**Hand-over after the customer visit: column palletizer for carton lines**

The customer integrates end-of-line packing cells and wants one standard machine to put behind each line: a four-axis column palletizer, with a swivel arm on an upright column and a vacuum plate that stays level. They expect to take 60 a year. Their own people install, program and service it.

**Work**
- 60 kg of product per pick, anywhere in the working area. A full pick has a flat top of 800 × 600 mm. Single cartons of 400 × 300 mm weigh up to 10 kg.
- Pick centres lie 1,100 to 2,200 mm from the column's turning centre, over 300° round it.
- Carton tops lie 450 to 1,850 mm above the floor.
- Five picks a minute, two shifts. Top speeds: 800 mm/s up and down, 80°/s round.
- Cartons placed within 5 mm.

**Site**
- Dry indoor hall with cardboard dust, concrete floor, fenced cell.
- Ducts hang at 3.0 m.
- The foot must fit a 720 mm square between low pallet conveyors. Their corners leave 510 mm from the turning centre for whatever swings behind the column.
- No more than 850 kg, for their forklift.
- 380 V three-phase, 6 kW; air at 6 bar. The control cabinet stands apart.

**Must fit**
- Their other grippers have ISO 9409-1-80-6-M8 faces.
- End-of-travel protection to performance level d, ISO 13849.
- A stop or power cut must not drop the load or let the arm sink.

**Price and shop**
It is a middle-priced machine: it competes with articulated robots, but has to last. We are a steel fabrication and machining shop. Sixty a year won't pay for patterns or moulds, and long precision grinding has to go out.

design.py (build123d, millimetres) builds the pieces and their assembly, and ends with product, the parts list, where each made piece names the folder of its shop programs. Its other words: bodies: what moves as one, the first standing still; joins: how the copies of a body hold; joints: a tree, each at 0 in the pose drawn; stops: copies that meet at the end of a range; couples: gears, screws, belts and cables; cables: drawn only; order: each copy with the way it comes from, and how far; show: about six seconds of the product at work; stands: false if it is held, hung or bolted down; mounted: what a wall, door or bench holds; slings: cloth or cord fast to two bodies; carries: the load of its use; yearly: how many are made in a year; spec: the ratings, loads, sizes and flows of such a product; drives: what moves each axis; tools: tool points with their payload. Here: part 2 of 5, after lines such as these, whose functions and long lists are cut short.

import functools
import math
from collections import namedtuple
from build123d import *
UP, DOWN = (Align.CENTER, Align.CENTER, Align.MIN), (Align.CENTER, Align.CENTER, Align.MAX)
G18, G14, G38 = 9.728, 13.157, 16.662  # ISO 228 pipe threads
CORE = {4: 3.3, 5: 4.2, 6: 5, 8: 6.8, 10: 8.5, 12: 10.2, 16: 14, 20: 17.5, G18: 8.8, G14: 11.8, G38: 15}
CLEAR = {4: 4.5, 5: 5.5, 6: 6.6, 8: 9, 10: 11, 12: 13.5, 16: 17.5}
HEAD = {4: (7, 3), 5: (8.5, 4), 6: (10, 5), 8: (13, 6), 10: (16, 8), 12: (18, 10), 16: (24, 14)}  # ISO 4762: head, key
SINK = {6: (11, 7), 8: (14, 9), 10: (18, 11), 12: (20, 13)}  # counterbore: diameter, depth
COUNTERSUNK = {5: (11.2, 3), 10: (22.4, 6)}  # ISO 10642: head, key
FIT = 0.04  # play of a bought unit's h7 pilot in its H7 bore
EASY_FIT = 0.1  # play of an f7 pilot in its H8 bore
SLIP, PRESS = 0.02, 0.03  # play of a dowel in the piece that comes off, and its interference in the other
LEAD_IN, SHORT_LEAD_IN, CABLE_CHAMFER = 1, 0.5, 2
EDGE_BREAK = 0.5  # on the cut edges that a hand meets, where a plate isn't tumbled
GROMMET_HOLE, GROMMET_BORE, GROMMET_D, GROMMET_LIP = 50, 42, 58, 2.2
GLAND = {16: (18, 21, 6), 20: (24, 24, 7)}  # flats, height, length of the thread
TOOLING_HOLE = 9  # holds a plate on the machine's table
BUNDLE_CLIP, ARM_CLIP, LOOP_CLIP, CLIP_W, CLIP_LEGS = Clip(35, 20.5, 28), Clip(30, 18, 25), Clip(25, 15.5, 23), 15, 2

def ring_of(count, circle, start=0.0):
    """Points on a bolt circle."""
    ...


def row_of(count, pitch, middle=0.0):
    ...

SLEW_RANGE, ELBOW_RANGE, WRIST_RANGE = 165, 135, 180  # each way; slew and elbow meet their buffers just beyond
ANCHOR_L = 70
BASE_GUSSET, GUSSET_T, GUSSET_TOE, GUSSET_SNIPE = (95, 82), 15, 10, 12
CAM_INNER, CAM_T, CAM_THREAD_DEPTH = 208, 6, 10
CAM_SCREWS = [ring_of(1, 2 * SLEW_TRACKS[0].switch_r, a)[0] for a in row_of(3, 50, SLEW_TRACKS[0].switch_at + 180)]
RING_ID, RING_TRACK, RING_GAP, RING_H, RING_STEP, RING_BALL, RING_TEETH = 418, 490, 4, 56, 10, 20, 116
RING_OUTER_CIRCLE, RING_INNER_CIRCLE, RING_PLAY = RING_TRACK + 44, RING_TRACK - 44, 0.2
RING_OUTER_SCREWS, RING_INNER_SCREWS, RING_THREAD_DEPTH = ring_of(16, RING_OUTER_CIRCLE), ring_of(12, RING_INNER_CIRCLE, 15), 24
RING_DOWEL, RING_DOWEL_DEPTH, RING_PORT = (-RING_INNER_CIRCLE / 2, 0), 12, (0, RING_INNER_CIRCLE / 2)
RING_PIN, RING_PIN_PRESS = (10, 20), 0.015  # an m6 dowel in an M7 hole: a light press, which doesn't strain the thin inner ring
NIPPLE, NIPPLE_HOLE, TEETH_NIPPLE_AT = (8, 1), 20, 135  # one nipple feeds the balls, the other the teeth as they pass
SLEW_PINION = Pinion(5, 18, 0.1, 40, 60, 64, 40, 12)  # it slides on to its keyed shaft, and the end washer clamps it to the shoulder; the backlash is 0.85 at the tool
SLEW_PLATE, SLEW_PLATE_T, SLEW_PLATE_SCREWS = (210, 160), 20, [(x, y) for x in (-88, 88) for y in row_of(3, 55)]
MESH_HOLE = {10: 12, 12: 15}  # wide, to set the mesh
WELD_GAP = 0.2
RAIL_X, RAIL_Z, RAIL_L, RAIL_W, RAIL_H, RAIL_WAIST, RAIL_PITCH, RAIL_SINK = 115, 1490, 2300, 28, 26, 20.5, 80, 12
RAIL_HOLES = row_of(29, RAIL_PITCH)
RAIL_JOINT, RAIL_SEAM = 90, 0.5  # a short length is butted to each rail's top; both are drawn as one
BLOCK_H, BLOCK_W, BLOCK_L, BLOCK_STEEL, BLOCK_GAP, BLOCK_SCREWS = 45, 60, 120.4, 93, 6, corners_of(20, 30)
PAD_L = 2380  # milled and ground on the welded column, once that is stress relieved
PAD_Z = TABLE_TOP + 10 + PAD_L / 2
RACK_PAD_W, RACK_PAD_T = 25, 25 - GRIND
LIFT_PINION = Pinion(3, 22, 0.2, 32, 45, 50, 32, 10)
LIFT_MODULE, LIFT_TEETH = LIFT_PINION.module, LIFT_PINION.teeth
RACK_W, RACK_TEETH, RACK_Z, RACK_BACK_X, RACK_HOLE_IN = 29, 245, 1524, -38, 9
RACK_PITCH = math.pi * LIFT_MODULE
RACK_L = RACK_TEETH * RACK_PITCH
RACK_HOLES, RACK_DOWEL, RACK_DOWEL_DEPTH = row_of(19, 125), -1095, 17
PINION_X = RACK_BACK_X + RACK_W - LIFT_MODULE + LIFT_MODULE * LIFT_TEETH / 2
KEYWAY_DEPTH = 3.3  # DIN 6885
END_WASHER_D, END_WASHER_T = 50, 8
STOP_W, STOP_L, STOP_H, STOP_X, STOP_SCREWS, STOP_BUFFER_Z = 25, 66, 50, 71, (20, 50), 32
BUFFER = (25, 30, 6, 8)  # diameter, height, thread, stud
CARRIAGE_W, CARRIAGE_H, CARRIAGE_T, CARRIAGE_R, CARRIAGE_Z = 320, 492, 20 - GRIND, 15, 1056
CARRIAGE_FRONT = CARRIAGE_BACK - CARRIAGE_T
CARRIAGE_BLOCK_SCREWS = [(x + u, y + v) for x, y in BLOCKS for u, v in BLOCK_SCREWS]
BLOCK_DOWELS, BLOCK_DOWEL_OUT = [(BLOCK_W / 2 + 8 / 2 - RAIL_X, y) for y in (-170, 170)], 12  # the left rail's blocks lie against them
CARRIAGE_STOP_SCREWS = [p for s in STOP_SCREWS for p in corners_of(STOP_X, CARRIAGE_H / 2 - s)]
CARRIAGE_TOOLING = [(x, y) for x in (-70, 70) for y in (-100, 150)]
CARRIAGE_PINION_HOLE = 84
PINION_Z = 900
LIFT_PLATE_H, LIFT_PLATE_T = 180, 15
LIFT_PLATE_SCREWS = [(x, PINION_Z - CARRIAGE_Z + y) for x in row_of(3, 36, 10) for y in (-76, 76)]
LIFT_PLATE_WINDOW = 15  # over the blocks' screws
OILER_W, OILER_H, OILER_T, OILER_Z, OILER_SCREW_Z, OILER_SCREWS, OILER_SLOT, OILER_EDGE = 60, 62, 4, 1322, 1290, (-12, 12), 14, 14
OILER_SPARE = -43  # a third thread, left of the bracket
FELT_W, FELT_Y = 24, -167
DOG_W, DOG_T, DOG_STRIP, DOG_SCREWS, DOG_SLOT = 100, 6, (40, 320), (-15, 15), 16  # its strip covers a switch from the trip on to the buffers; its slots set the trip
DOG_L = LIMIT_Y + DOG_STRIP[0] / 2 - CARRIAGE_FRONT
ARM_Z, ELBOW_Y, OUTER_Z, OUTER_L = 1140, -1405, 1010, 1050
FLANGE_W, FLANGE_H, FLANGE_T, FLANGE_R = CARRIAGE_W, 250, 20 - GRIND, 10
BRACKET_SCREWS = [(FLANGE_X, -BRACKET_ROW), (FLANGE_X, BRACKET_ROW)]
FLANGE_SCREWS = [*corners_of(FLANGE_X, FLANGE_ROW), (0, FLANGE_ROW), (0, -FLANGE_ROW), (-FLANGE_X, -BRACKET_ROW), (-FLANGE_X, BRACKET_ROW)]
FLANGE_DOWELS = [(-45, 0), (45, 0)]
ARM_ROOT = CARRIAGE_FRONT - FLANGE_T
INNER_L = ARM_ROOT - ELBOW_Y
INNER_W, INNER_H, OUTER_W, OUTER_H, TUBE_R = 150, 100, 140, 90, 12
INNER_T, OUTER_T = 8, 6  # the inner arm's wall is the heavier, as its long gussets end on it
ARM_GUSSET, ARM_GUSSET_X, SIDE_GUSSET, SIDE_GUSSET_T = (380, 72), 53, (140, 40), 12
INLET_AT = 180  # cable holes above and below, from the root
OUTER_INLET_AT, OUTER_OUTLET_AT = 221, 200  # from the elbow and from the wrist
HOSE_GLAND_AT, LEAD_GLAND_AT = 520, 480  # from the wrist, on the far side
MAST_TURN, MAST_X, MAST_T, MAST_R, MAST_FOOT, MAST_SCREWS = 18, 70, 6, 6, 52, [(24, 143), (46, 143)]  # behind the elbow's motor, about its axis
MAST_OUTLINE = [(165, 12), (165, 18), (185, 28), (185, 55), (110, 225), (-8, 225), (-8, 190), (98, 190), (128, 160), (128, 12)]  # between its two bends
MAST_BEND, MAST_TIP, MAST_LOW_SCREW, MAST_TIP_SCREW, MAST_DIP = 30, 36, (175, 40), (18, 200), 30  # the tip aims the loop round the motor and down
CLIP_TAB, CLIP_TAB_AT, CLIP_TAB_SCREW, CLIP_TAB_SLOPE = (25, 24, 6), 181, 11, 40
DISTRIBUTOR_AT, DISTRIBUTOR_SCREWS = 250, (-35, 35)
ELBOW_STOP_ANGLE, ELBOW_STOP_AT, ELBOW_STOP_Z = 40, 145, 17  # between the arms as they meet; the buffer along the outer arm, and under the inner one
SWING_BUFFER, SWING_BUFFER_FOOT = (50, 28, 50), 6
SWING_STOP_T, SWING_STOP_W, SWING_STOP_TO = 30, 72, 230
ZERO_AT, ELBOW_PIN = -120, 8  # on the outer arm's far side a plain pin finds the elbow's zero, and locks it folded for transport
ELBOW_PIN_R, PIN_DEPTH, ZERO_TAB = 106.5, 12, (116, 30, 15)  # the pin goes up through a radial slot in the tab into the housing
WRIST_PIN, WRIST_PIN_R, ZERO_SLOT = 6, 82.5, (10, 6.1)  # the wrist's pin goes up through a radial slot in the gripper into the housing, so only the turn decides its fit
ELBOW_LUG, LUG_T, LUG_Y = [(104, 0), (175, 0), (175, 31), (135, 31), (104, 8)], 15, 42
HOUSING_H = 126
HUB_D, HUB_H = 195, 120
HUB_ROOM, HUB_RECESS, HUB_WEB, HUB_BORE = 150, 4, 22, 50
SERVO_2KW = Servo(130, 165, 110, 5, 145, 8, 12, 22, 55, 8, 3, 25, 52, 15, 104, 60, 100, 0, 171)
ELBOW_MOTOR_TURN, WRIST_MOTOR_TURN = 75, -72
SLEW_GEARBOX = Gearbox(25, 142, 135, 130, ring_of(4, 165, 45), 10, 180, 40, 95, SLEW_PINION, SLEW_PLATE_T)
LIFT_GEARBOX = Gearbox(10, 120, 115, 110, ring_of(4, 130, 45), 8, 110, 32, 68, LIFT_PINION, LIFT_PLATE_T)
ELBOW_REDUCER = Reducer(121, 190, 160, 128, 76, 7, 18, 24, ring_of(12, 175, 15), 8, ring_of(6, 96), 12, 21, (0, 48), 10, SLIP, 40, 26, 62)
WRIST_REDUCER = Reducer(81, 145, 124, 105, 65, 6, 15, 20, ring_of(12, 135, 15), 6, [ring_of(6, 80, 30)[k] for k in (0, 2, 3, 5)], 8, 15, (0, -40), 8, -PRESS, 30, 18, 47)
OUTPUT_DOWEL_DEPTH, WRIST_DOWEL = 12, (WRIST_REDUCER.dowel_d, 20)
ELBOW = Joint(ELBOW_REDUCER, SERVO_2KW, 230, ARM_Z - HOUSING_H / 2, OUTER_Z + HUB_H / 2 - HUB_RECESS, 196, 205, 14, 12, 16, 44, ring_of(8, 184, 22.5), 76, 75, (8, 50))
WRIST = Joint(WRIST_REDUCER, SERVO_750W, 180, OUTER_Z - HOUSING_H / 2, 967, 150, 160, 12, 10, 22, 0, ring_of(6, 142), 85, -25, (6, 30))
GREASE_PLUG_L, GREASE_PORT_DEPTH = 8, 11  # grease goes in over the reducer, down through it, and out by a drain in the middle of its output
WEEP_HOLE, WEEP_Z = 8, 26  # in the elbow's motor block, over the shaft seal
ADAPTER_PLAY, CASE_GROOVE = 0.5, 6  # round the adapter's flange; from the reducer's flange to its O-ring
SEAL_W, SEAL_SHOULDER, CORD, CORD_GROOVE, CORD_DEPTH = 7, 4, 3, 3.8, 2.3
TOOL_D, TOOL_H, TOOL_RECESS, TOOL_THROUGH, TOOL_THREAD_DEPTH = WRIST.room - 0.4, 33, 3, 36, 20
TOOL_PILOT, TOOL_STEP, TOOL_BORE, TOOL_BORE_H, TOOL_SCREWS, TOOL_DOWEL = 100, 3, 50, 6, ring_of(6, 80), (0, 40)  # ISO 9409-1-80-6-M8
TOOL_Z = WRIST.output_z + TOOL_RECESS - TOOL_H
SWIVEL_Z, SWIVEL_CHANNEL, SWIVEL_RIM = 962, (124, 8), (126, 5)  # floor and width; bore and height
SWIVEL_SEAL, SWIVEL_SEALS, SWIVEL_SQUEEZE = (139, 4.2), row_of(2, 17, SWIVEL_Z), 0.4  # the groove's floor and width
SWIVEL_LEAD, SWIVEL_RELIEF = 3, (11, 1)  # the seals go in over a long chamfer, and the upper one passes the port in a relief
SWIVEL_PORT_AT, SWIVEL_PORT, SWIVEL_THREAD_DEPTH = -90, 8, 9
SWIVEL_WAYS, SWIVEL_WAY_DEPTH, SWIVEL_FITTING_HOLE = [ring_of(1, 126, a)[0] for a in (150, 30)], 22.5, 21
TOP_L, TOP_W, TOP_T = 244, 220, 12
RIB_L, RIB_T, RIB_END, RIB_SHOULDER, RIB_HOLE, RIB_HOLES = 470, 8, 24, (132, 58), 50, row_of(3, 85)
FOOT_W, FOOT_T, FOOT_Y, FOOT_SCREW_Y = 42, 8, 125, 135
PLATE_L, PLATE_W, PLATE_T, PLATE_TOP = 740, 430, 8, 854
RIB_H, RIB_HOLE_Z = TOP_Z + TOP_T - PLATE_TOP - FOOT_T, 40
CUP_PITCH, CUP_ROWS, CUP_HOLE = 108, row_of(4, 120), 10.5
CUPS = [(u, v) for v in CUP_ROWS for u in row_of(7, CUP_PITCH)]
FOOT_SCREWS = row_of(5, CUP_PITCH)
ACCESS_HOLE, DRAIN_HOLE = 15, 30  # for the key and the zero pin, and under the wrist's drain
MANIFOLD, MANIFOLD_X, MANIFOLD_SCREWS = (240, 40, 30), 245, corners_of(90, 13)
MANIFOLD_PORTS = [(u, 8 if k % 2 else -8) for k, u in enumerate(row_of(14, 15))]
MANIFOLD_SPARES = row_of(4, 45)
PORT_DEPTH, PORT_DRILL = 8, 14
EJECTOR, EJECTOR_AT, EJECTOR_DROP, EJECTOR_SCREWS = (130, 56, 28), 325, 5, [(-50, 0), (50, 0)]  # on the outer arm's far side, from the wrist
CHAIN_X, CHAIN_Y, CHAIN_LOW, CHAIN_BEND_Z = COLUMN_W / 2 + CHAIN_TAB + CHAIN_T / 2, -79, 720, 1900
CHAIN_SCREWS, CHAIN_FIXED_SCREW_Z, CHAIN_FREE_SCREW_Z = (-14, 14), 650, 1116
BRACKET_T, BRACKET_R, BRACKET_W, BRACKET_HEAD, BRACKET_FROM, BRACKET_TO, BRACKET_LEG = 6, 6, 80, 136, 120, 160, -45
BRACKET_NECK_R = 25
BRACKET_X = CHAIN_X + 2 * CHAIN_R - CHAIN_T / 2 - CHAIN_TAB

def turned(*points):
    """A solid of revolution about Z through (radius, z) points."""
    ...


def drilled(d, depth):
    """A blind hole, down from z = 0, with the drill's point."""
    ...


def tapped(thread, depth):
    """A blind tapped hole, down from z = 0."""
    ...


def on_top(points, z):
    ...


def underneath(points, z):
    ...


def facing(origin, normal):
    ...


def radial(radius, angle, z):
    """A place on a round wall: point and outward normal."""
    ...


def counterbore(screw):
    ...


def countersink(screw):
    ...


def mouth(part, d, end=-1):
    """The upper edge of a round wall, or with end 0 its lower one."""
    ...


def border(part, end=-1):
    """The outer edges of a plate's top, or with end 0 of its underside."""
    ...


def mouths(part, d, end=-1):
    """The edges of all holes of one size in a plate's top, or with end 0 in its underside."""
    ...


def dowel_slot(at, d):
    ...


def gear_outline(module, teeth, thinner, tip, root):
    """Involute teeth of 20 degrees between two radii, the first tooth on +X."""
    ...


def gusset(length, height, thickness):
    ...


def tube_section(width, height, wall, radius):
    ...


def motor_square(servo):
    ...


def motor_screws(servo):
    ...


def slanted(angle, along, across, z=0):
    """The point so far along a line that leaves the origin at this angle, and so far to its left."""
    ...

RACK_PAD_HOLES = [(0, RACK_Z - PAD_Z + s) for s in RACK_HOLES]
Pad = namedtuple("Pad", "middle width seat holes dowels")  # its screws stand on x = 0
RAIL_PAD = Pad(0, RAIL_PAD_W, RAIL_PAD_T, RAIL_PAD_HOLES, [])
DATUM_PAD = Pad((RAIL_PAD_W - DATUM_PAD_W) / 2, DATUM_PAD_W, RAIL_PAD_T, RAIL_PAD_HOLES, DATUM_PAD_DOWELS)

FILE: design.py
RACK_PAD = Pad(0, RACK_PAD_W, RACK_PAD_T, RACK_PAD_HOLES, [(0, RACK_Z - PAD_Z + RACK_DOWEL)])


def pad(size):
    with BuildPart() as part:
        with Locations((size.middle, 0)):
            Box(size.width, PAD_L, size.seat, align=UP)
        with on_top(size.holes, size.seat):
            Hole(8 / 2)
        if size.dowels:
            with on_top(size.dowels, size.seat):
                Hole((8 - PRESS) / 2)
    return part.part


def make_rail_pad():
    return pad(RAIL_PAD)


def make_datum_pad():
    return pad(DATUM_PAD)


def make_rack_pad():
    return pad(RACK_PAD)


STOP_THREAD_DEPTH = BUFFER[3] + 2


def make_stop_block():
    """Its seat is z = 0, the buffer's face y = 0."""
    with BuildPart() as part:
        Box(STOP_W, STOP_L, STOP_H, align=(Align.CENTER, Align.MIN, Align.MIN))
        with on_top([(0, s) for s in STOP_SCREWS], STOP_H):
            counterbore(8)
        with Locations(facing((0, 0, STOP_BUFFER_Z), (0, -1, 0))):
            add(tapped(BUFFER[2], STOP_THREAD_DEPTH), mode=Mode.SUBTRACT)
    return part.part


def make_slew_drive_plate():
    with BuildPart() as part:
        with BuildSketch():
            RectangleRounded(*SLEW_PLATE, 8)
            Circle(SLEW_GEARBOX.pilot / 2, mode=Mode.SUBTRACT)
            with Locations(*SLEW_PLATE_SCREWS):
                Circle(MESH_HOLE[12] / 2, mode=Mode.SUBTRACT)
        extrude(amount=SLEW_PLATE_T)
        chamfer(border(part), EDGE_BREAK)
        chamfer(mouth(part, SLEW_GEARBOX.pilot), LEAD_IN)
        with underneath(SLEW_GEARBOX.screws, 0):
            counterbore(SLEW_GEARBOX.screw)
    return part.part


def pinion_outline(size):
    pitch = size.module * size.teeth / 2
    return gear_outline(size.module, size.teeth, size.backlash, pitch + size.module, pitch - 1.25 * size.module)


def pinion(size):
    with BuildPart() as part:
        extrude(pinion_outline(size), size.face)
        Cylinder(size.hub / 2, size.length, align=UP)
        with BuildSketch():
            Circle(size.bore / 2)
            Rectangle(size.bore / 2 + KEYWAY_DEPTH, size.key, align=(Align.MIN, Align.CENTER))
        extrude(amount=size.length, mode=Mode.SUBTRACT)
        with Locations((0, 0, size.length)):  # lead-in for the shaft
            Cone(size.bore / 2, size.bore / 2 + LEAD_IN, LEAD_IN, align=DOWN, mode=Mode.SUBTRACT)
    return part.part


def make_slew_pinion():
    return pinion(SLEW_PINION)


def make_lift_pinion():
    return pinion(LIFT_PINION)


def make_end_washer():
    with BuildPart() as part:
        Cylinder(END_WASHER_D / 2, END_WASHER_T, align=UP)
        with Locations((0, 0, END_WASHER_T)):
            countersink(10)
    return part.part


# ================================================================ carriage
ARM_ON_CARRIAGE = ARM_Z - CARRIAGE_Z
PINION_ON_CARRIAGE = (PINION_X, PINION_Z - CARRIAGE_Z)
CARRIAGE_ARM_SCREWS = [(x, ARM_ON_CARRIAGE + y) for x, y in FLANGE_SCREWS + BRACKET_SCREWS]
CARRIAGE_DOWELS = [(x, ARM_ON_CARRIAGE + y) for x, y in FLANGE_DOWELS]
CARRIAGE_OILER_SCREWS = [(PINION_X + s, OILER_SCREW_Z - CARRIAGE_Z) for s in OILER_SCREWS]
CARRIAGE_OILER_THREADS = [*CARRIAGE_OILER_SCREWS, (PINION_X + OILER_SPARE, OILER_SCREW_Z - CARRIAGE_Z)]
CARRIAGE_DOG_SCREWS = [((-CARRIAGE_W / 2, ARM_ON_CARRIAGE + s, CARRIAGE_T / 2), (-1, 0, 0)) for s in DOG_SCREWS]
CARRIAGE_STOP_DEPTH, DOG_SCREW_DEPTH = 11, 13


def make_carriage_plate():
    with BuildPart() as part:
        with BuildSketch():
            RectangleRounded(CARRIAGE_W, CARRIAGE_H, CARRIAGE_R)
            with Locations(PINION_ON_CARRIAGE):
                Circle(CARRIAGE_PINION_HOLE / 2, mode=Mode.SUBTRACT)
        extrude(amount=CARRIAGE_T)
        chamfer(border(part) + border(part, 0), EDGE_BREAK)
        with on_top(CARRIAGE_BLOCK_SCREWS, CARRIAGE_T):
            counterbore(8)
        chamfer(mouths(part, SINK[8][0]), EDGE_BREAK)
        for points, d in ((CARRIAGE_ARM_SCREWS, 16), (CARRIAGE_DOWELS, 10 - PRESS), (BLOCK_DOWELS, 8 - PRESS), (LIFT_PLATE_SCREWS, 10), (CARRIAGE_OILER_THREADS, 6), (CARRIAGE_TOOLING, TOOLING_HOLE)):
            with on_top(points, CARRIAGE_T):
                Hole(d / 2)
        with underneath(CARRIAGE_STOP_SCREWS, 0):
            add(tapped(8, CARRIAGE_STOP_DEPTH), mode=Mode.SUBTRACT)
        with Locations(*[facing(*p) for p in CARRIAGE_DOG_SCREWS]):
            add(tapped(6, DOG_SCREW_DEPTH), mode=Mode.SUBTRACT)
    return part.part


LIFT_PLATE_WINDOWS = [p for p in CARRIAGE_BLOCK_SCREWS if p[1] < 0]
LIFT_GEARBOX_SCREWS = [(PINION_ON_CARRIAGE[0] + x, PINION_ON_CARRIAGE[1] + y) for x, y in LIFT_GEARBOX.screws]


def lift_plate_outline():
    with BuildSketch() as outline:
        with Locations((0, -CARRIAGE_H / 2)):
            Rectangle(CARRIAGE_W, LIFT_PLATE_H, align=(Align.CENTER, Align.MIN))
        fillet(outline.vertices().group_by(Axis.Y)[0], CARRIAGE_R)
    return outline.sketch


def make_lift_drive_plate():
    """Drawn about the carriage plate's middle."""
    with BuildPart() as part:
        extrude(lift_plate_outline(), LIFT_PLATE_T)
        chamfer(border(part) + border(part, 0), EDGE_BREAK)
        for points, d in (([PINION_ON_CARRIAGE], LIFT_GEARBOX.pilot), (LIFT_PLATE_SCREWS, MESH_HOLE[10]), (LIFT_PLATE_WINDOWS, LIFT_PLATE_WINDOW)):
            with on_top(points, LIFT_PLATE_T):
                Hole(d / 2)
        chamfer(mouth(part, LIFT_GEARBOX.pilot), LEAD_IN)
        chamfer(mouths(part, LIFT_PLATE_WINDOW), EDGE_BREAK)
        with underneath(LIFT_GEARBOX_SCREWS, 0):
            counterbore(LIFT_GEARBOX.screw)
    return part.part


def make_oiler_bracket():
    """Drawn about the felt pinion's axis."""
    with BuildPart() as part:
        with BuildSketch():
            with Locations((0, OILER_SCREW_Z - OILER_Z + OILER_H / 2 - OILER_EDGE)):
                RectangleRounded(OILER_W, OILER_H, 3)
            Circle(CLEAR[10] / 2, mode=Mode.SUBTRACT)
            with Locations(*[(s, OILER_SCREW_Z - OILER_Z) for s in OILER_SCREWS]):
                SlotOverall(OILER_SLOT, CLEAR[6], mode=Mode.SUBTRACT)
        extrude(amount=OILER_T)
    return part.part


def dog_outline():
    with BuildSketch() as outline:
        with Locations(((DOG_L - CARRIAGE_T) / 2, 0)):
            Rectangle(DOG_L, DOG_W)
        with Locations((DOG_L - (CARRIAGE_T + DOG_STRIP[0]) / 2, 0)):
            Rectangle(*DOG_STRIP)
        fillet(outline.vertices(), 3)
        with Locations(*[(0, s) for s in DOG_SCREWS]):
            SlotOverall(DOG_SLOT, CLEAR[6], rotation=90, mode=Mode.SUBTRACT)
    return outline.sketch


def make_switch_dog():
    with BuildPart() as part:
        extrude(dog_outline(), DOG_T)
        chamfer(border(part) + border(part, 0), EDGE_BREAK)
    return part.part


BRACKET_LEG_L = BRACKET_LEG - ARM_ROOT
BRACKET_CHAIN_SCREWS = [((BRACKET_X, CHAIN_FREE_SCREW_Z - ARM_Z, ARM_ROOT - CHAIN_Y - s), (1, 0, 0)) for s in CHAIN_SCREWS]


def bracket_outline(end):
    """The chain bracket's head and its strap, out to x = end."""
    head, strap = BRACKET_HEAD / 2, BRACKET_W / 2
    neck = BRACKET_TO + head - strap
    with BuildSketch() as outline:
        Polygon((BRACKET_FROM, -head), (BRACKET_TO, -head), (neck, -strap), (end, -strap), (end, strap), (neck, strap), (BRACKET_TO, head), (BRACKET_FROM, head), align=None)
        fillet(outline.vertices().group_by(Axis.X)[2], BRACKET_NECK_R)
        with Locations(*BRACKET_SCREWS):
            Circle(CLEAR[16] / 2, mode=Mode.SUBTRACT)
    return outline.sketch


def make_chain_bracket():
    """Drawn about the arm flange's middle, on its front."""
    bend = BRACKET_X - BRACKET_T - BRACKET_R
    with BuildPart() as part:
        extrude(bracket_outline(bend), BRACKET_T)
        with BuildSketch(Plane.XZ):
            with Locations((bend, -BRACKET_R)):
                Circle(BRACKET_R + BRACKET_T)
                Circle(BRACKET_R, mode=Mode.SUBTRACT)
                Rectangle(2 * BRACKET_W, 2 * BRACKET_W, align=Align.MIN, mode=Mode.INTERSECT)
            with Locations((BRACKET_X, -BRACKET_R)):
                Rectangle(BRACKET_T, BRACKET_LEG_L - BRACKET_R, align=Align.MAX)
        extrude(amount=BRACKET_W / 2, both=True)
        with Locations(*[facing(*p) for p in BRACKET_CHAIN_SCREWS]):
            Hole(5 / 2, BRACKET_T + 1)
    return part.part


# ================================================================ arms
def make_arm_flange():
    with BuildPart() as part:
        with BuildSketch():
            RectangleRounded(FLANGE_W, FLANGE_H, FLANGE_R)
        extrude(amount=FLANGE_T)
        chamfer(border(part) + border(part, 0), EDGE_BREAK)
        with on_top(FLANGE_SCREWS + BRACKET_SCREWS, FLANGE_T):
            Hole(CLEAR[16] / 2)
        with on_top(FLANGE_DOWELS, FLANGE_T):
            Hole((10 + SLIP) / 2)
    return part.part


# Places on the tubes' walls; each tube runs along +X
MAST_ON_ARM = Pos(INNER_L, 0, INNER_H / 2) * Rot(0, 0, MAST_TURN + 90)
MAST_RISER = (MAST_X - ARM_CLIP.height, MAST_LOW_SCREW[0] + ARM_CLIP.screw_at)  # the cables come up under the mast's low clip
INNER_OUTLET, *INNER_MAST_SCREWS = [(tuple((MAST_ON_ARM * Pos(*p)).position), (0, 0, 1)) for p in (MAST_RISER, *MAST_SCREWS)]
INNER_CABLE_HOLES = [*[((INLET_AT, 0, side * INNER_H / 2), (0, 0, side)) for side in (-1, 1)], INNER_OUTLET]
INNER_DISTRIBUTOR_SCREWS = [((DISTRIBUTOR_AT + s, -INNER_W / 2, 0), (0, -1, 0)) for s in DISTRIBUTOR_SCREWS]
OUTER_CABLE_HOLES = [((OUTER_INLET_AT, 0, OUTER_H / 2), (0, 0, 1)), ((OUTER_L - OUTER_OUTLET_AT, -OUTER_W / 2, 0), (0, -1, 0))]
EJECTOR_PORTS = {"vacuum": (1, -17, 12), "air": (-1, -13, 10), "signal": (-1, 15, 6)}  # the end, the height, and the tube or lead
OUTER_HOSE_GLAND, OUTER_LEAD_GLAND = (((OUTER_L - at, -OUTER_W / 2, EJECTOR_PORTS[port][1] - EJECTOR_DROP), (0, -1, 0)) for at, port in ((HOSE_GLAND_AT, "air"), (LEAD_GLAND_AT, "signal")))
OUTER_EJECTOR_SCREWS = [((OUTER_L - EJECTOR_AT + u, -OUTER_W / 2, v - EJECTOR_DROP), (0, -1, 0)) for u, v in EJECTOR_SCREWS]


def cope(diameter, width):
    """How far from a round hub's axis the side of a tube meets it."""
    return math.sqrt((diameter / 2 + WELD_GAP) ** 2 - (width / 2) ** 2)


def make_inner_arm_tube():
    with BuildPart() as part:
        extrude(Plane.YZ * tube_section(INNER_W, INNER_H, INNER_T, TUBE_R), INNER_L - cope(ELBOW.d, INNER_W))
        with Locations((INNER_L, 0, 0)):
            Cylinder(ELBOW.d / 2 + WELD_GAP, 2 * INNER_H, mode=Mode.SUBTRACT)
        for places, d in ((INNER_CABLE_HOLES, GROMMET_HOLE), (INNER_DISTRIBUTOR_SCREWS, 5), (INNER_MAST_SCREWS, 6)):
            with Locations(*[facing(*p) for p in places]):
                Hole(d / 2, INNER_T + 1)
    return part.part


def make_outer_arm_tube():
    start, end = cope(HUB_D, OUTER_W), OUTER_L - cope(WRIST.d, OUTER_W)
    with BuildPart() as part:
        extrude(Plane.YZ.offset(start) * tube_section(OUTER_W, OUTER_H, OUTER_T, TUBE_R), end - start)
        for x, d in ((0, HUB_D), (OUTER_L, WRIST.d)):
            with Locations((x, 0, 0)):
                Cylinder(d / 2 + WELD_GAP, 2 * OUTER_H, mode=Mode.SUBTRACT)
        for places, d in ((OUTER_CABLE_HOLES, GROMMET_HOLE), ([OUTER_HOSE_GLAND], 20), ([OUTER_LEAD_GLAND], 16), (OUTER_EJECTOR_SCREWS, 5)):
            with Locations(*[facing(*p) for p in places]):
                Hole(d / 2, OUTER_T + 1)
    return part.part


def make_arm_gusset():
    return gusset(*ARM_GUSSET, GUSSET_T)


def make_side_gusset():
    return gusset(*SIDE_GUSSET, SIDE_GUSSET_T)


def make_elbow_lug():
    with BuildPart() as part:
        with BuildSketch():
            Polygon(*ELBOW_LUG, align=None)
        extrude(amount=LUG_T)
    return part.part


SWING_STOP_OFF, SWING_STOP_DEPTH = LUG_Y + LUG_T / 2 + SWING_BUFFER[2], 12
SWING_STOP_SEATS = [(slanted(-s * ELBOW_STOP_ANGLE, ELBOW_STOP_AT, s * SWING_STOP_OFF, ELBOW_STOP_Z), slanted(-s * ELBOW_STOP_ANGLE, 0, -s)) for s in (-1, 1)]


def make_swing_stop():
    """A wedge under the inner arm, drawn about the elbow's axis; its welded face is z = 0."""
    with BuildPart() as part:
        with BuildSketch():
            Rectangle(SWING_STOP_TO, SWING_STOP_W, align=(Align.MIN, Align.CENTER))
            for s in (-1, 1):
                Rectangle(4 * SWING_STOP_TO, 2 * SWING_STOP_OFF, rotation=s * ELBOW_STOP_ANGLE, mode=Mode.SUBTRACT)
        extrude(amount=SWING_STOP_T)
        with Locations(*[facing(*p) for p in SWING_STOP_SEATS]):
            add(tapped(6, SWING_STOP_DEPTH), mode=Mode.SUBTRACT)
    return part.part


def make_clip_tab():
    width, height, thickness = CLIP_TAB
    with BuildPart() as part:
        Box(width, height, thickness, align=(Align.CENTER, Align.MIN, Align.MIN))
        with on_top([(0, CLIP_TAB_SCREW)], thickness):
            Hole(6 / 2)
    return part.part


(MAST_BACK, MAST_KNEE_Z), (MAST_FRONT, _) = MAST_OUTLINE[0], MAST_OUTLINE[-1]
(MAST_BEND_Y, MAST_TOP), (_, MAST_UNDER) = MAST_OUTLINE[5:7]
MAST_HEAD = Pos(MAST_X - MAST_R, MAST_BEND_Y) * Rot(0, 0, -MAST_BEND)  # about the middle of the upper bend
MAST_CLIP_SCREWS = [((MAST_X, *MAST_LOW_SCREW), (-1, 0, 0)), (tuple((MAST_HEAD * Pos(MAST_R + MAST_T, -MAST_TIP_SCREW[0], MAST_TIP_SCREW[1])).position), slanted(-MAST_BEND, 1, 0))]


def make_cable_mast():
    """Drawn about the elbow's axis, on the inner arm's top."""
    heel, wide, deep = MAST_X - MAST_R, MAST_BACK - MAST_FRONT, MAST_TOP - MAST_UNDER
    with BuildPart() as part:
        with BuildSketch(Plane.YZ.offset(MAST_X)):
            Polygon(*MAST_OUTLINE, align=None)
        extrude(amount=MAST_T)
        with BuildSketch(Plane.XZ.offset(-MAST_BACK)):  # the foot
            with Locations((heel, MAST_KNEE_Z)):
                Circle(MAST_R + MAST_T)
                Circle(MAST_R, mode=Mode.SUBTRACT)
                Rectangle(MAST_FOOT, MAST_FOOT, align=(Align.MIN, Align.MAX), mode=Mode.INTERSECT)
            with Locations((heel, 0)):
                Rectangle(MAST_FOOT, MAST_T, align=(Align.MAX, Align.MIN))
        extrude(amount=wide)
        with BuildSketch(Plane(MAST_HEAD).offset(MAST_UNDER)):  # the tip
            Circle(MAST_R + MAST_T)
            Circle(MAST_R, mode=Mode.SUBTRACT)
            Polygon((0, 0), (MAST_TIP, 0), ring_of(1, 2 * MAST_TIP, MAST_BEND)[0], align=None, mode=Mode.INTERSECT)
            with Locations((MAST_R, 0)):
                Rectangle(MAST_T, MAST_TIP, align=(Align.MIN, Align.MAX))
        extrude(amount=deep)
        with on_top(MAST_SCREWS, MAST_T):
            Hole(CLEAR[6] / 2, MAST_T)
        with Locations(*[facing(*p) for p in MAST_CLIP_SCREWS]):
            Hole(6 / 2, MAST_T + 1)
    return part.part


def make_zero_tab():
    """Drawn about the hub's axis."""
    reach, width, thickness = ZERO_TAB
    with BuildPart() as part:
        Box(reach, width, thickness, align=(Align.MIN, Align.CENTER, Align.MIN))
        with on_top([(0, 0)], thickness):
            Hole(HUB_D / 2 + WELD_GAP)
        extrude(dowel_slot((ELBOW_PIN_R, 0), ELBOW_PIN), thickness, mode=Mode.SUBTRACT)
    return part.part


def seat_height(joint):
    """Of the shoulder that the reducer's flange is drawn against, over the housing's underside."""
    return joint.output_z + joint.reducer.flange + joint.reducer.flange_t - joint.z


def thread_depth(screw):
    return 2 * screw + 2


def motor_thread_depth(servo):
    return thread_depth(servo.screw) + 2


def grease_port(joint):
    return radial(joint.d / 2, joint.grease_at, joint.grease_z)


def housing(joint):
    outer, bore, room, recess = joint.d / 2, joint.reducer.spigot / 2, joint.room / 2, joint.adapter_d / 2 + ADAPTER_PLAY
    seat, floor, top, c, screw = seat_height(joint), HOUSING_H - joint.recess, HOUSING_H, LEAD_IN, joint.reducer.screw
    with BuildPart() as part:
        with BuildSketch(Plane.XZ):
            Polygon((room + c, 0), (outer - c, 0), (outer, c), (outer, top - c), (outer - c, top), (recess, top), (recess, floor),
                    (bore + c, floor), (bore, floor - c), (bore, seat + c), (bore + c, seat), (room, seat), (room, c), align=None)
        revolve(axis=Axis.Z)
        with underneath(joint.reducer.screws, seat):
            add(tapped(screw, thread_depth(screw)), mode=Mode.SUBTRACT)
        with on_top(joint.screws, floor):
            add(tapped(screw, thread_depth(screw)), mode=Mode.SUBTRACT)
        with Locations(facing(*grease_port(joint))):
            Hole(CORE[G18] / 2, outer - bore + 2)
            Hole(G18 / 2, GREASE_PORT_DEPTH)
    return part.part


ELBOW_PIN_HOLES = [ring_of(1, 2 * ELBOW_PIN_R, ZERO_AT - 90 + turn - ELBOW_MOTOR_TURN)[0] for turn in (0, -ELBOW_RANGE)]  # straight and folded
WRIST_PIN_HOLE, VACUUM_PORT = ring_of(1, 2 * WRIST_PIN_R, -WRIST_MOTOR_TURN)[0], radial(WRIST.d / 2, SWIVEL_PORT_AT - WRIST_MOTOR_TURN, SWIVEL_Z - WRIST.z)
VACUUM_PORT_DRILL = SWIVEL_THREAD_DEPTH + 2.5


def make_elbow_housing():
    with BuildPart() as part:
        add(housing(ELBOW))
        with underneath(ELBOW_PIN_HOLES, 0):
            add(drilled(ELBOW_PIN + SLIP, PIN_DEPTH), mode=Mode.SUBTRACT)
    return part.part

def swivel_bore():
    """The wrist housing's bore from its mouth up: the lead-in's two points, and the relief's four."""
    room, (width, depth), z = WRIST.room / 2, SWIVEL_RELIEF, SWIVEL_Z - WRIST.z
    low, high = row_of(2, width, z)
    return [(room + LEAD_IN, 0), (room, SWIVEL_LEAD), (room, low), (room + depth, low + SWIVEL_LEAD), (room + depth, high - SWIVEL_LEAD), (room, high)]


def make_wrist_housing():
    with BuildPart() as part:
        add(housing(WRIST))
        add(turned((0, 0), *swivel_bore(), (0, swivel_bore()[-1][1])), mode=Mode.SUBTRACT)
        with Locations(facing(*VACUUM_PORT)):
            Hole(G14 / 2, SWIVEL_THREAD_DEPTH)
            add(drilled(CORE[G14], VACUUM_PORT_DRILL), mode=Mode.SUBTRACT)
            Hole(SWIVEL_PORT / 2, (WRIST.d - WRIST.room) / 2 + 1)
        with underneath([WRIST_PIN_HOLE], 0):
            add(drilled(WRIST_PIN + SLIP, PIN_DEPTH), mode=Mode.SUBTRACT)
    return part.part


def adapter(joint):
    """z = 0 is the face that bears in the housing."""
    servo, c, top, low = joint.servo, LEAD_IN, joint.adapter_t + joint.block_h, -joint.spigot_h
    outer, spigot, seal, pilot = joint.adapter_d / 2, (joint.reducer.spigot - EASY_FIT) / 2, joint.reducer.seal / 2, servo.pilot / 2
    neck, groove = seal - SEAL_SHOULDER, low / 2 - CORD_GROOVE / 2
    with BuildPart() as part:
        with BuildSketch(Plane.XZ):
            Polygon((seal + c, low), (spigot - c, low), (spigot, low + c), (spigot, groove), (spigot - CORD_DEPTH, groove), (spigot - CORD_DEPTH, groove + CORD_GROOVE),
                    (spigot, groove + CORD_GROOVE), (spigot, 0), (outer, 0), (outer, joint.adapter_t), (0, joint.adapter_t), (0, low), align=None)
        revolve(axis=Axis.Z)
        if joint.block_h:
            extrude(Plane.XY.offset(joint.adapter_t) * motor_square(servo), joint.block_h)
        with BuildSketch(Plane.XZ):  # seal seat, room for the input gear, and the motor's pilot
            Polygon((0, low), (seal + c, low), (seal, low + c), (seal, low + SEAL_W + c), (neck, low + SEAL_W + c), (neck, top - servo.pilot_h - c),
                    (pilot, top - servo.pilot_h - c), (pilot, top - c), (pilot + c, top), (0, top), align=None)
        revolve(axis=Axis.Z, mode=Mode.SUBTRACT)
        with on_top(joint.screws, joint.adapter_t):
            counterbore(joint.reducer.screw)
        with on_top(motor_screws(servo), top):
            add(tapped(servo.screw, motor_thread_depth(servo)), mode=Mode.SUBTRACT)
    return part.part


WEEP_AT, WEEP_DEPTH = radial(ELBOW.servo.frame / 2, 180, WEEP_Z), ELBOW.servo.frame / 2 - ELBOW_REDUCER.hub / 2


def make_elbow_adapter():
    with BuildPart() as part:
        add(adapter(ELBOW))
        with Locations(facing(*WEEP_AT)):
            Hole(WEEP_HOLE / 2, WEEP_DEPTH)
    return part.part


def make_wrist_adapter():
    return adapter(WRIST)


def make_elbow_hub():
    outer, room, recess, c = HUB_D / 2, HUB_ROOM / 2, ELBOW_REDUCER.output / 2, LEAD_IN
    floor, web = HUB_H - HUB_RECESS, HUB_H - HUB_RECESS - HUB_WEB
    with BuildPart() as part:
        with BuildSketch(Plane.XZ):
            Polygon((room + c, 0), (outer - c, 0), (outer, c), (outer, HUB_H - c), (outer - c, HUB_H), (recess + c, HUB_H), (recess, HUB_H - c), (recess, floor),
                    (HUB_BORE / 2, floor), (HUB_BORE / 2, web), (room, web), (room, c), align=None)
        revolve(axis=Axis.Z)
        with on_top(ELBOW_REDUCER.out_screws, floor):
            Hole(CLEAR[ELBOW_REDUCER.out_screw] / 2)
        with on_top([ELBOW_REDUCER.dowel], floor):
            Hole((ELBOW_REDUCER.dowel_d - PRESS) / 2)
    return part.part


# ================================================================ gripper
TOOL_SHOULDER, TOOL_TOP, ZERO_SLOT_AT = TOOL_STEP + SHORT_LEAD_IN, TOOL_H + SWIVEL_RIM[1], (-WRIST_PIN_R, 0)
TOOL_SLOT_DEPTH = WRIST_DOWEL[1] - OUTPUT_DOWEL_DEPTH + 1
TOOL_GROOVES = [(floor / 2, row_of(2, width, z - TOOL_Z)) for (floor, width), z in ((SWIVEL_SEAL, SWIVEL_SEALS[1]), (SWIVEL_CHANNEL, SWIVEL_Z), (SWIVEL_SEAL, SWIVEL_SEALS[0]))]


def make_tool_flange():
    outer, pilot, recess, bore, rim, c = TOOL_D / 2, (TOOL_PILOT - EASY_FIT) / 2, WRIST_REDUCER.output / 2, TOOL_BORE / 2, SWIVEL_RIM[0] / 2, SHORT_LEAD_IN
    with BuildPart() as part:
        with BuildSketch(Plane.XZ):
            Polygon((bore + c, 0), (pilot - c, 0), (pilot, c), (pilot, TOOL_SHOULDER), (outer, TOOL_SHOULDER), (outer, TOOL_TOP - c), (outer - c, TOOL_TOP), (rim, TOOL_TOP), (rim, TOOL_H),
                    (recess + c, TOOL_H), (recess, TOOL_H - c), (recess, TOOL_H - TOOL_RECESS), (TOOL_THROUGH / 2, TOOL_H - TOOL_RECESS), (TOOL_THROUGH / 2, TOOL_BORE_H),
                    (bore, TOOL_BORE_H), (bore, c), align=None)
            for floor, (low, high) in TOOL_GROOVES:
                with Locations((floor, low)):
                    Rectangle(outer, high - low, align=Align.MIN, mode=Mode.SUBTRACT)
        revolve(axis=Axis.Z)
        with underneath(WRIST_REDUCER.out_screws, 0):
            counterbore(WRIST_REDUCER.out_screw)
        with underneath(TOOL_SCREWS, 0):
            add(tapped(8, TOOL_THREAD_DEPTH), mode=Mode.SUBTRACT)
        with underneath([TOOL_DOWEL], 0):
            Hole((8 - PRESS) / 2)
        extrude(Plane.XY.offset(TOOL_H - TOOL_RECESS) * dowel_slot(WRIST_REDUCER.dowel, WRIST_REDUCER.dowel_d), -TOOL_SLOT_DEPTH, mode=Mode.SUBTRACT)
        with underneath(SWIVEL_WAYS, TOOL_SHOULDER):
            Hole(G18 / 2, PORT_DEPTH)
            add(drilled(CORE[G18], SWIVEL_WAY_DEPTH), mode=Mode.SUBTRACT)
    return part.part


def zero_slot():
    with BuildSketch() as slot:
        with Locations(ZERO_SLOT_AT):
            SlotOverall(*ZERO_SLOT)
    return slot.sketch


def make_gripper_top():
    with BuildPart() as part:
        Box(TOP_L, TOP_W, TOP_T, align=UP)
        chamfer(border(part), EDGE_BREAK)
        with on_top([(0, 0)], TOP_T):
            Hole(TOOL_PILOT / 2, TOOL_STEP)
            Hole(TOOL_BORE / 2)
        chamfer(mouth(part, TOOL_PILOT), SHORT_LEAD_IN)
        with on_top(TOOL_SCREWS, TOP_T):
            Hole(CLEAR[8] / 2)
        with on_top([TOOL_DOWEL], TOP_T):
            Hole((8 + SLIP) / 2)
        with on_top(SWIVEL_WAYS, TOP_T):
            Hole(SWIVEL_FITTING_HOLE / 2)
        extrude(zero_slot(), TOP_T, mode=Mode.SUBTRACT)
    return part.part


def rib_outline():
    with BuildSketch() as outline:
        Polygon((0, 0), (RIB_L / 2, 0), (RIB_L / 2, RIB_END), RIB_SHOULDER, (TOP_L / 2, RIB_H), (0, RIB_H), align=None)
        mirror(about=Plane.YZ)
        with Locations(*[(u, RIB_HOLE_Z) for u in RIB_HOLES]):
            Circle(RIB_HOLE / 2, mode=Mode.SUBTRACT)
    return outline.sketch


def make_gripper_rib():
    with BuildPart() as part:
        extrude(rib_outline(), RIB_T)
        chamfer(part.edges().filter_by(Plane.XY), EDGE_BREAK)
    return part.part


def make_gripper_foot():
    with BuildPart() as part:
        with BuildSketch():
            RectangleRounded(RIB_L, FOOT_W, 5)
            with Locations(*[(u, FOOT_SCREW_Y - FOOT_Y) for u in FOOT_SCREWS]):
                Circle(CLEAR[8] / 2, mode=Mode.SUBTRACT)
        extrude(amount=FOOT_T)
        chamfer(border(part), EDGE_BREAK)
    return part.part


PLATE_FOOT_SCREWS = [(u, v) for v in (-FOOT_SCREW_Y, FOOT_SCREW_Y) for u in FOOT_SCREWS]
PLATE_UNIT_SCREWS = [(x + u, v) for x in (-MANIFOLD_X, MANIFOLD_X) for u, v in MANIFOLD_SCREWS]


def cup_plate_outline():
    with BuildSketch() as outline:
        RectangleRounded(PLATE_L, PLATE_W, 3)
        for points, d in ((CUPS, CUP_HOLE), (PLATE_FOOT_SCREWS, CLEAR[8]), (PLATE_UNIT_SCREWS, CLEAR[6]), ([*TOOL_SCREWS, ZERO_SLOT_AT], ACCESS_HOLE), ([(0, 0)], DRAIN_HOLE)):
            with Locations(*points):
                Circle(d / 2, mode=Mode.SUBTRACT)
    return outline.sketch


def make_cup_plate():
    with BuildPart() as part:
        extrude(cup_plate_outline(), PLATE_T)
        chamfer(border(part) + border(part, 0) + mouths(part, ACCESS_HOLE, 0) + mouths(part, DRAIN_HOLE, 0), EDGE_BREAK)
    return part.part


MANIFOLD_ENDS = [((s * MANIFOLD[0] / 2, 0, MANIFOLD[2] / 2), (s, 0, 0)) for s in (-1, 1)]
MANIFOLD_FRONT = [((u, -MANIFOLD[1] / 2, MANIFOLD[2] / 2), (0, -1, 0)) for u in MANIFOLD_SPARES]
MANIFOLD_INLET = ((0, MANIFOLD[1] / 2, MANIFOLD[2] / 2), (0, 1, 0))
MANIFOLD_END_DEPTH, MANIFOLD_SIDE_DEPTH, MANIFOLD_SIDE_DRILL, MANIFOLD_SCREW_DEPTH = 11, 9, 17, 10


def make_manifold():
    with BuildPart() as part:
        Box(*MANIFOLD, align=UP)
        with Locations(facing(*MANIFOLD_ENDS[0])):
            Hole(CORE[G38] / 2)
        with Locations(*[facing(*p) for p in MANIFOLD_ENDS]):
            Hole(G38 / 2, MANIFOLD_END_DEPTH)
        with on_top(MANIFOLD_PORTS, MANIFOLD[2]):
            Hole(G18 / 2, PORT_DEPTH)
            add(drilled(CORE[G18], PORT_DRILL), mode=Mode.SUBTRACT)
        for places, thread in ((MANIFOLD_FRONT, G18), ([MANIFOLD_INLET], G14)):
            with Locations(*[facing(*p) for p in places]):
                Hole(thread / 2, MANIFOLD_SIDE_DEPTH)
                add(drilled(CORE[thread], MANIFOLD_SIDE_DRILL), mode=Mode.SUBTRACT)
        with underneath(MANIFOLD_SCREWS, 0):
            add(tapped(6, MANIFOLD_SCREW_DEPTH), mode=Mode.SUBTRACT)
    return part.part


# ================================================================ bought: fasteners and seals
def hexagon(flats, low, high):
    with BuildPart() as part:
        with BuildSketch(Plane.XY.offset(low)):
            RegularPolygon(flats / 2, 6, major_radius=False)
        extrude(amount=high - low)
    return part.part


@functools.cache
def make_cap_screw(d, length):
    head, key = HEAD[d]
    with BuildPart() as part:
        add(turned((0, -length), (d / 2 - 0.5, -length), (d / 2, 0.5 - length), (d / 2, 0), (head / 2, 0), (head / 2, 0.9 * d), (head / 2 - 0.1 * d, d), (0, d)))
        add(hexagon(key, 0.45 * d, d), mode=Mode.SUBTRACT)
    return part.part


def make_countersunk_screw(d, length):
    head, key = COUNTERSUNK[d]
    with BuildPart() as part:
        add(turned((0, -length), (0.4 * d, -length), (d / 2, 0.1 * d - length), (d / 2, (d - head) / 2), (head / 2, 0), (0, 0)))
        add(hexagon(key, -0.44 * d, 0), mode=Mode.SUBTRACT)
    return part.part


def make_set_screw(d, length, key):
    with BuildPart() as part:
        add(turned((0, -length), (d / 2 - 0.6, -length), (d / 2, 0.6 - length), (d / 2, 0), (0, 0)))
        add(hexagon(key, -0.39 * d, 0), mode=Mode.SUBTRACT)
    return part.part


def make_nut(d, flats, height):
    with BuildPart() as part:
        add(hexagon(flats, 0, height))
        Hole(d / 2)
    return part.part


def make_lock_nut(d, flats, height):
    """With its nylon insert."""
    with BuildPart() as part:
        add(hexagon(flats, 0, height))
        Cylinder(0.45 * flats, 1.35 * height, align=UP)
        Hole(d / 2)
    return part.part


def make_ring(inner, outer, height):
    """A washer, or a sealed ball bearing."""
    return turned((inner / 2, 0), (outer / 2, 0), (outer / 2, height), (inner / 2, height))


def make_pin(d, length):
    return turned((0, 0), (0.4 * d, 0), (d / 2, 0.1 * d), (d / 2, length - 0.1 * d), (0.4 * d, length), (0, length))


EXTERNAL_CIRCLIP_T = 2.5  # ring thickness
EXTERNAL_CIRCLIP_LUG = 8.6  # height of the lugs, across the ring
EXTERNAL_CIRCLIP_B = 7.4  # ring's width opposite the gap
EXTERNAL_CIRCLIP_HOLE = 3  # plier holes
EXTERNAL_CIRCLIP_WIDE = 6  # width of a lug, along the ring
EXTERNAL_CIRCLIP_GROOVE = 76.5  # groove diameter
EXTERNAL_CIRCLIP_GAP = 9.3  # gap between the lugs, fitted


def make_external_circlip_ring():
    inner = EXTERNAL_CIRCLIP_GROOVE / 2  # it sits on the groove's floor
    across = EXTERNAL_CIRCLIP_GAP / 2 + EXTERNAL_CIRCLIP_WIDE / 2  # from the middle to a plier hole
    with BuildPart() as ring:
        with BuildSketch() as flat:
            with Locations((0, 0.2 * EXTERNAL_CIRCLIP_B)):
                Circle(inner + 0.8 * EXTERNAL_CIRCLIP_B)  # off centre: the ring thins towards its lugs
            with Locations((-across, -0.6 * inner), (across, -0.6 * inner)):
                Rectangle(EXTERNAL_CIRCLIP_WIDE, inner + EXTERNAL_CIRCLIP_LUG, align=(Align.CENTER, Align.MAX))
            Circle(inner + EXTERNAL_CIRCLIP_LUG, mode=Mode.INTERSECT)
            Circle(inner, mode=Mode.SUBTRACT)
            Rectangle(EXTERNAL_CIRCLIP_GAP, inner + 2 * EXTERNAL_CIRCLIP_LUG, align=(Align.CENTER, Align.MAX), mode=Mode.SUBTRACT)
            fillet(flat.vertices(), 0.15 * EXTERNAL_CIRCLIP_B)
            down = math.sqrt((inner + EXTERNAL_CIRCLIP_LUG - EXTERNAL_CIRCLIP_HOLE) ** 2 - across**2)
            with Locations((-across, -down), (across, -down)):
                Circle(EXTERNAL_CIRCLIP_HOLE / 2, mode=Mode.SUBTRACT)  # for the pliers
        extrude(amount=EXTERNAL_CIRCLIP_T)
    return ring.part


def make_anchor_stud():
    return turned((0, -ANCHOR_L), (8, -ANCHOR_L), (8, 0), (0, 0))  # its length in the floor is left off


def o_ring_bore(reducer):
    return reducer.spigot - 2 * math.ceil(CORD_DEPTH)


def make_o_ring(bore):
    with BuildPart() as part:
        Torus((bore + CORD) / 2, CORD / 2)
    return part.part


def make_shaft_seal(shaft, outer):
    r, o, w = shaft / 2, outer / 2, SEAL_W
    return turned((r + 1.5, w), (r + 1.5, 0.7 * w), (r, 0.3 * w), (r + 1.5, 0), (r + 2.5, 0), (r + 2.5, 0.7 * w), (o - 2.5, 0.7 * w), (o - 2.5, 0), (o, 0), (o, w))


def make_swivel_seal():
    """Slipper ring and the O-ring behind it as one, before they are squeezed"""
    floor, width = SWIVEL_SEAL
    return make_ring(floor - 2 * SWIVEL_SQUEEZE, WRIST.room + 2 * SWIVEL_SQUEEZE, math.floor(width))


def make_grommet(wall):
    bore, hole, lip = GROMMET_BORE / 2, GROMMET_HOLE / 2, GROMMET_D / 2
    return turned((bore, -wall - GROMMET_LIP), (lip, -wall - GROMMET_LIP), (lip, -wall), (hole, -wall), (hole, 0), (lip, 0), (lip - 1, GROMMET_LIP), (bore, GROMMET_LIP))


def make_gland(thread, bore):
    flats, height, length = GLAND[thread]
    with BuildPart() as part:
        add(turned((0, -length), (thread / 2, -length), (thread / 2, 0), (0.43 * flats, 0), (0.43 * flats, height - 2), (0.35 * flats, height), (0, height)))
        for low, high in ((0, 0.25), (0.35, 0.8)):  # body and dome nut
            add(hexagon(flats, low * height, high * height))
        Hole(bore / 2)
    return part.part


def make_clip(clip):
    """Band and rubber lining as one; the bundle runs along Y."""
    with BuildPart() as part:
        with BuildSketch(Plane.XZ):
            Rectangle(clip.screw_at + CLIP_W / 2, CLIP_LEGS, align=Align.MIN)
            with Locations((0, clip.height)):
                Circle(clip.height)
                Circle(clip.d / 2, mode=Mode.SUBTRACT)
        extrude(amount=CLIP_W / 2, both=True)
        fillet(part.edges().filter_by(Axis.Z).group_by(Axis.X)[-1], 0.4 * CLIP_W)
        with on_top([(clip.screw_at, 0)], CLIP_LEGS):
            Hole(CLEAR[6] / 2, CLIP_LEGS)
    return part.part


TERMINAL_PALM, TERMINAL_TUBE, TERMINAL_REACH = 1.7, 5.5, 18


def make_earth_lug():
    with BuildPart() as part:
        with BuildSketch():
            SlotCenterPoint((3.5, 0), (0, 0), 10)
            Circle(6.4 / 2, mode=Mode.SUBTRACT)
        extrude(amount=TERMINAL_PALM)
        with Locations(facing((TERMINAL_REACH, 0, TERMINAL_TUBE / 2 + 0.1), (1, 0, 0))):
            Cylinder(TERMINAL_TUBE / 2, 8, align=DOWN)
    return part.part


def make_grease_nipple():
    with BuildPart() as part:
        add(turned((0, -5.5), (3.4, -5.5), (4, -4.9), (4, 3), (3, 3), (2.45, 4.4), (2.45, 5.8), (3.25, 6.8), (3.25, 7.9), (1.6, 10.5), (0, 10.5)))
        add(hexagon(9, 0, 3), rotation=(0, 0, 30))
        with Locations((0, 0, 3)):
            Cylinder(1.25, 8.5, align=DOWN, mode=Mode.SUBTRACT)
    return part.part


def make_grease_plug():
    with BuildPart() as part:
        Cylinder(G18 / 2, GREASE_PLUG_L, align=DOWN)
        add(hexagon(5, -4, 0), mode=Mode.SUBTRACT)
    return part.part


def make_buffer(d, height, thread, stud):
    return turned((0, -stud), (thread / 2, -stud), (thread / 2, 0), (d / 2, 0), (d / 2, height - 2), (d / 2 - 2, height), (0, height))


def make_swing_buffer():
    """Moulded on a steel foot; the screw's head lies below its stroke."""
    with BuildPart() as part:
        Box(*SWING_BUFFER, align=UP)
        chamfer(part.edges().group_by(Axis.Z)[-1], LEAD_IN)
        with Locations((0, 0, SWING_BUFFER[2])):
            CounterBoreHole(CLEAR[6] / 2, SINK[6][0] / 2, SWING_BUFFER[2] - SWING_BUFFER_FOOT)
    return part.part


# ================================================================ bought: guides and gearing
def make_geared_ring():
    height = RING_H - RING_STEP
    with BuildPart() as part:
        extrude(pinion_outline(SLEW_PINION._replace(teeth=RING_TEETH, backlash=0)), height)
        with on_top([(0, 0)], height):
            Hole((RING_TRACK + RING_GAP) / 2)
        with Locations((0, 0, RING_H / 2)):  # the row of balls
            Torus(RING_TRACK / 2, RING_BALL / 2)
        with on_top(RING_OUTER_SCREWS, height):
            counterbore(10)
    return part.part


def make_inner_ring():
    with BuildPart() as part:
        with Locations((0, 0, RING_STEP)):
            add(make_ring(RING_ID, RING_TRACK - RING_GAP, RING_H - RING_STEP))
        with Locations((0, 0, RING_H / 2)):
            Torus(RING_TRACK / 2, RING_BALL / 2 + 0.05, mode=Mode.SUBTRACT)
        for points, d, depth in ((RING_INNER_SCREWS, 12, RING_THREAD_DEPTH), ([RING_DOWEL], RING_PIN[0] - RING_PIN_PRESS, RING_DOWEL_DEPTH + 1), ([RING_PORT], NIPPLE[0], 8), ([RING_PORT], 5, RING_H / 2 + 3)):
            with on_top(points, RING_H):
                Hole(d / 2, depth)
        with underneath(CAM_SCREWS, RING_STEP):  # tapped to order
            Hole(5 / 2, CAM_THREAD_DEPTH)
        with Locations(facing(*radial(RING_TRACK / 2, 90, RING_H / 2))):  # from the nipple's bore to the balls
            Hole(2, (RING_TRACK - RING_INNER_CIRCLE) / 2)
    return part.part


def rail_bar(length, play):
    w, n, h = RAIL_W / 2 + play, RAIL_WAIST / 2 + play, RAIL_H
    with BuildPart() as part:
        with BuildSketch(Plane.XZ):
            Polygon((0, -play), (w, -play), (w, h * 0.45), (n, h * 0.58), (n, h * 0.68), (w, h * 0.8), (w, h * 0.95 + play), (w - h * 0.05, h + play), (0, h + play), align=None)
            mirror(about=Plane.YZ)
        extrude(amount=length / 2, both=True)
    return part.part


def make_rail():
    with BuildPart() as part:
        add(rail_bar(RAIL_L, 0))
        with Locations((0, RAIL_L / 2 - RAIL_JOINT, RAIL_H)):
            Box(RAIL_W, RAIL_SEAM, RAIL_SEAM, align=DOWN, mode=Mode.SUBTRACT)
        with on_top([(0, s) for s in RAIL_HOLES], RAIL_H):
            CounterBoreHole(CLEAR[8] / 2, SINK[8][0] / 2, RAIL_SINK)
    return part.part


NIPPLE_Z, NIPPLE_L = 36, 10


def make_guide_block():
    with BuildPart() as part:
        with Locations((0, 0, BLOCK_GAP)):
            Box(BLOCK_W, BLOCK_STEEL, BLOCK_H - BLOCK_GAP, align=UP)
            Box(BLOCK_W - 2, BLOCK_L, BLOCK_H - BLOCK_GAP - 2, align=UP)  # end caps
        with Locations(facing((0, BLOCK_L / 2, NIPPLE_Z), (0, 1, 0))):  # oil nipple
            Cylinder(4, NIPPLE_L, align=UP)
        add(rail_bar(BLOCK_L, 0.1), mode=Mode.SUBTRACT)
        with on_top(BLOCK_SCREWS, BLOCK_H):
            Hole(8 / 2, 10)
    return part.part


def make_rack():
    """Its screws stand on x = 0, and its teeth point to +X."""
    tip, flank = RACK_W - RACK_HOLE_IN, math.tan(math.radians(20))
    root, land, floor = tip - 2.25 * LIFT_MODULE, RACK_PITCH / 4 - LIFT_MODULE * flank, RACK_PITCH / 4 + 1.25 * LIFT_MODULE * flank
    teeth = [p for y in row_of(RACK_TEETH, RACK_PITCH) for p in ((root, y - floor), (tip, y - land), (tip, y + land), (root, y + floor))]
    with BuildPart() as part:
        with BuildSketch():
            Polygon((-RACK_HOLE_IN, -RACK_L / 2), (root, -RACK_L / 2), *teeth, (root, RACK_L / 2), (-RACK_HOLE_IN, RACK_L / 2), align=None)
        extrude(amount=RACK_W)
        with on_top([(0, s) for s in RACK_HOLES], RACK_W):
            counterbore(8)
        with on_top([(0, RACK_DOWEL)], RACK_W):
            Hole(8 / 2)
    return part.part


AXLE_D, AXLE_THREAD = 12, 18
AXLE_TO_FELT = FELT_Y - FELT_W - CARRIAGE_FRONT


def make_felt_pinion():
    with BuildPart() as part:
        extrude(pinion_outline(LIFT_PINION), FELT_W)
        Hole(AXLE_D / 2 + 0.05)
    return part.part


def make_oiler_axle():
    """Its shoulder is z = 0, with the thread above."""
    felt, end = -AXLE_TO_FELT + 0.2, -AXLE_TO_FELT - FELT_W - 0.2
    return turned((0, end - 3), (11, end - 3), (11, end), (AXLE_D / 2, end), (AXLE_D / 2, felt), (10, felt), (10, 0), (5, 0), (5, AXLE_THREAD), (2.1, AXLE_THREAD), (2.1, 8), (0, 8))


def keyed(d, key, key_h, play=0.0):
    """The section of a shaft with its key on +X, or of the bore for it."""
    with BuildSketch() as section:
        Circle(d / 2 + play / 2)
        Rectangle(d / 2 + key_h + 10 * max(play, 0), key + play, align=(Align.MIN, Align.CENTER))
    return section.sketch


def make_gearbox_case(box):
    """The output face is z = 0, the motor's face z = length."""
    top, servo, journal, ring = box.length, SERVO_2KW, box.shaft / 2 + 6.55, box.body / 2 - 10.5
    with BuildPart() as part:
        with BuildSketch():
            RectangleRounded(box.frame, box.frame, 12)
        extrude(amount=2 * box.screw + 6)
        Cylinder((box.pilot - FIT) / 2, 6, align=DOWN)
        chamfer(mouth(part, box.pilot - FIT, 0), SHORT_LEAD_IN)
        Cylinder(box.body / 2, top - 34, align=UP)
        extrude(Plane.XY.offset(top) * motor_square(servo), -34)
        add(turned((0, -6), (journal, -6), (journal, 25), (ring, 25), (ring, top - 63), (22.05, top - 63), (22.05, top - 30), (35, top - 30), (35, top - 6),
                   (servo.pilot / 2, top - 6), (servo.pilot / 2, top), (0, top)), mode=Mode.SUBTRACT)
        with underneath(box.screws, 0):
            Hole(box.screw / 2, 2 * box.screw)
        with on_top(motor_screws(servo), top):
            Hole(servo.screw / 2, 20)
    return part.part


def make_gearbox_output(box):
    end, shoulder, carrier = -box.shaft_l, box.pinion.length - 1 - box.shaft_l, box.length - 64
    shaft, collar, journal, ring = (box.shaft - 0.01) / 2, box.shaft / 2 + 4, box.shaft / 2 + 6.5, box.body / 2 - 11.5
    with BuildPart() as part:
        add(turned((0, end), (shaft - 1, end), (shaft, end + 1), (shaft, shoulder), (collar, shoulder), (collar, -6), (journal, -6), (journal, 25.2),
                   (ring, 25.2), (ring, carrier + 0.8), (10.1, carrier + 0.8), (10.1, carrier - 15), (0, carrier - 15)))
        extrude(Plane.XY.offset(end + 4) * keyed(box.shaft, box.pinion.key, 3, -0.01), box.pinion.length - 9)
        with underneath([(0, 0)], end):
            Hole(10 / 2, 22)
    return part.part


def make_gearbox_input(box):
    top, servo = box.length, SERVO_2KW
    with BuildPart() as part:
        add(turned((0, top - 78), (10, top - 78), (10, top - 62), (22, top - 62), (22, top - 29.9), (26, top - 29.9), (26, top - 8), (0, top - 8)))
        extrude(Plane.XY.offset(top) * keyed(servo.shaft, servo.key, servo.key_h, 0.02), -servo.shaft_l - 0.2, mode=Mode.SUBTRACT)
    return part.part


def main_bearing_at(reducer):
    """The two angular contact bearings: their heights over the output face, and their width."""
    width = reducer.flange_t / 2
    return (reducer.case + 4, reducer.length - reducer.case - 4 - width), width
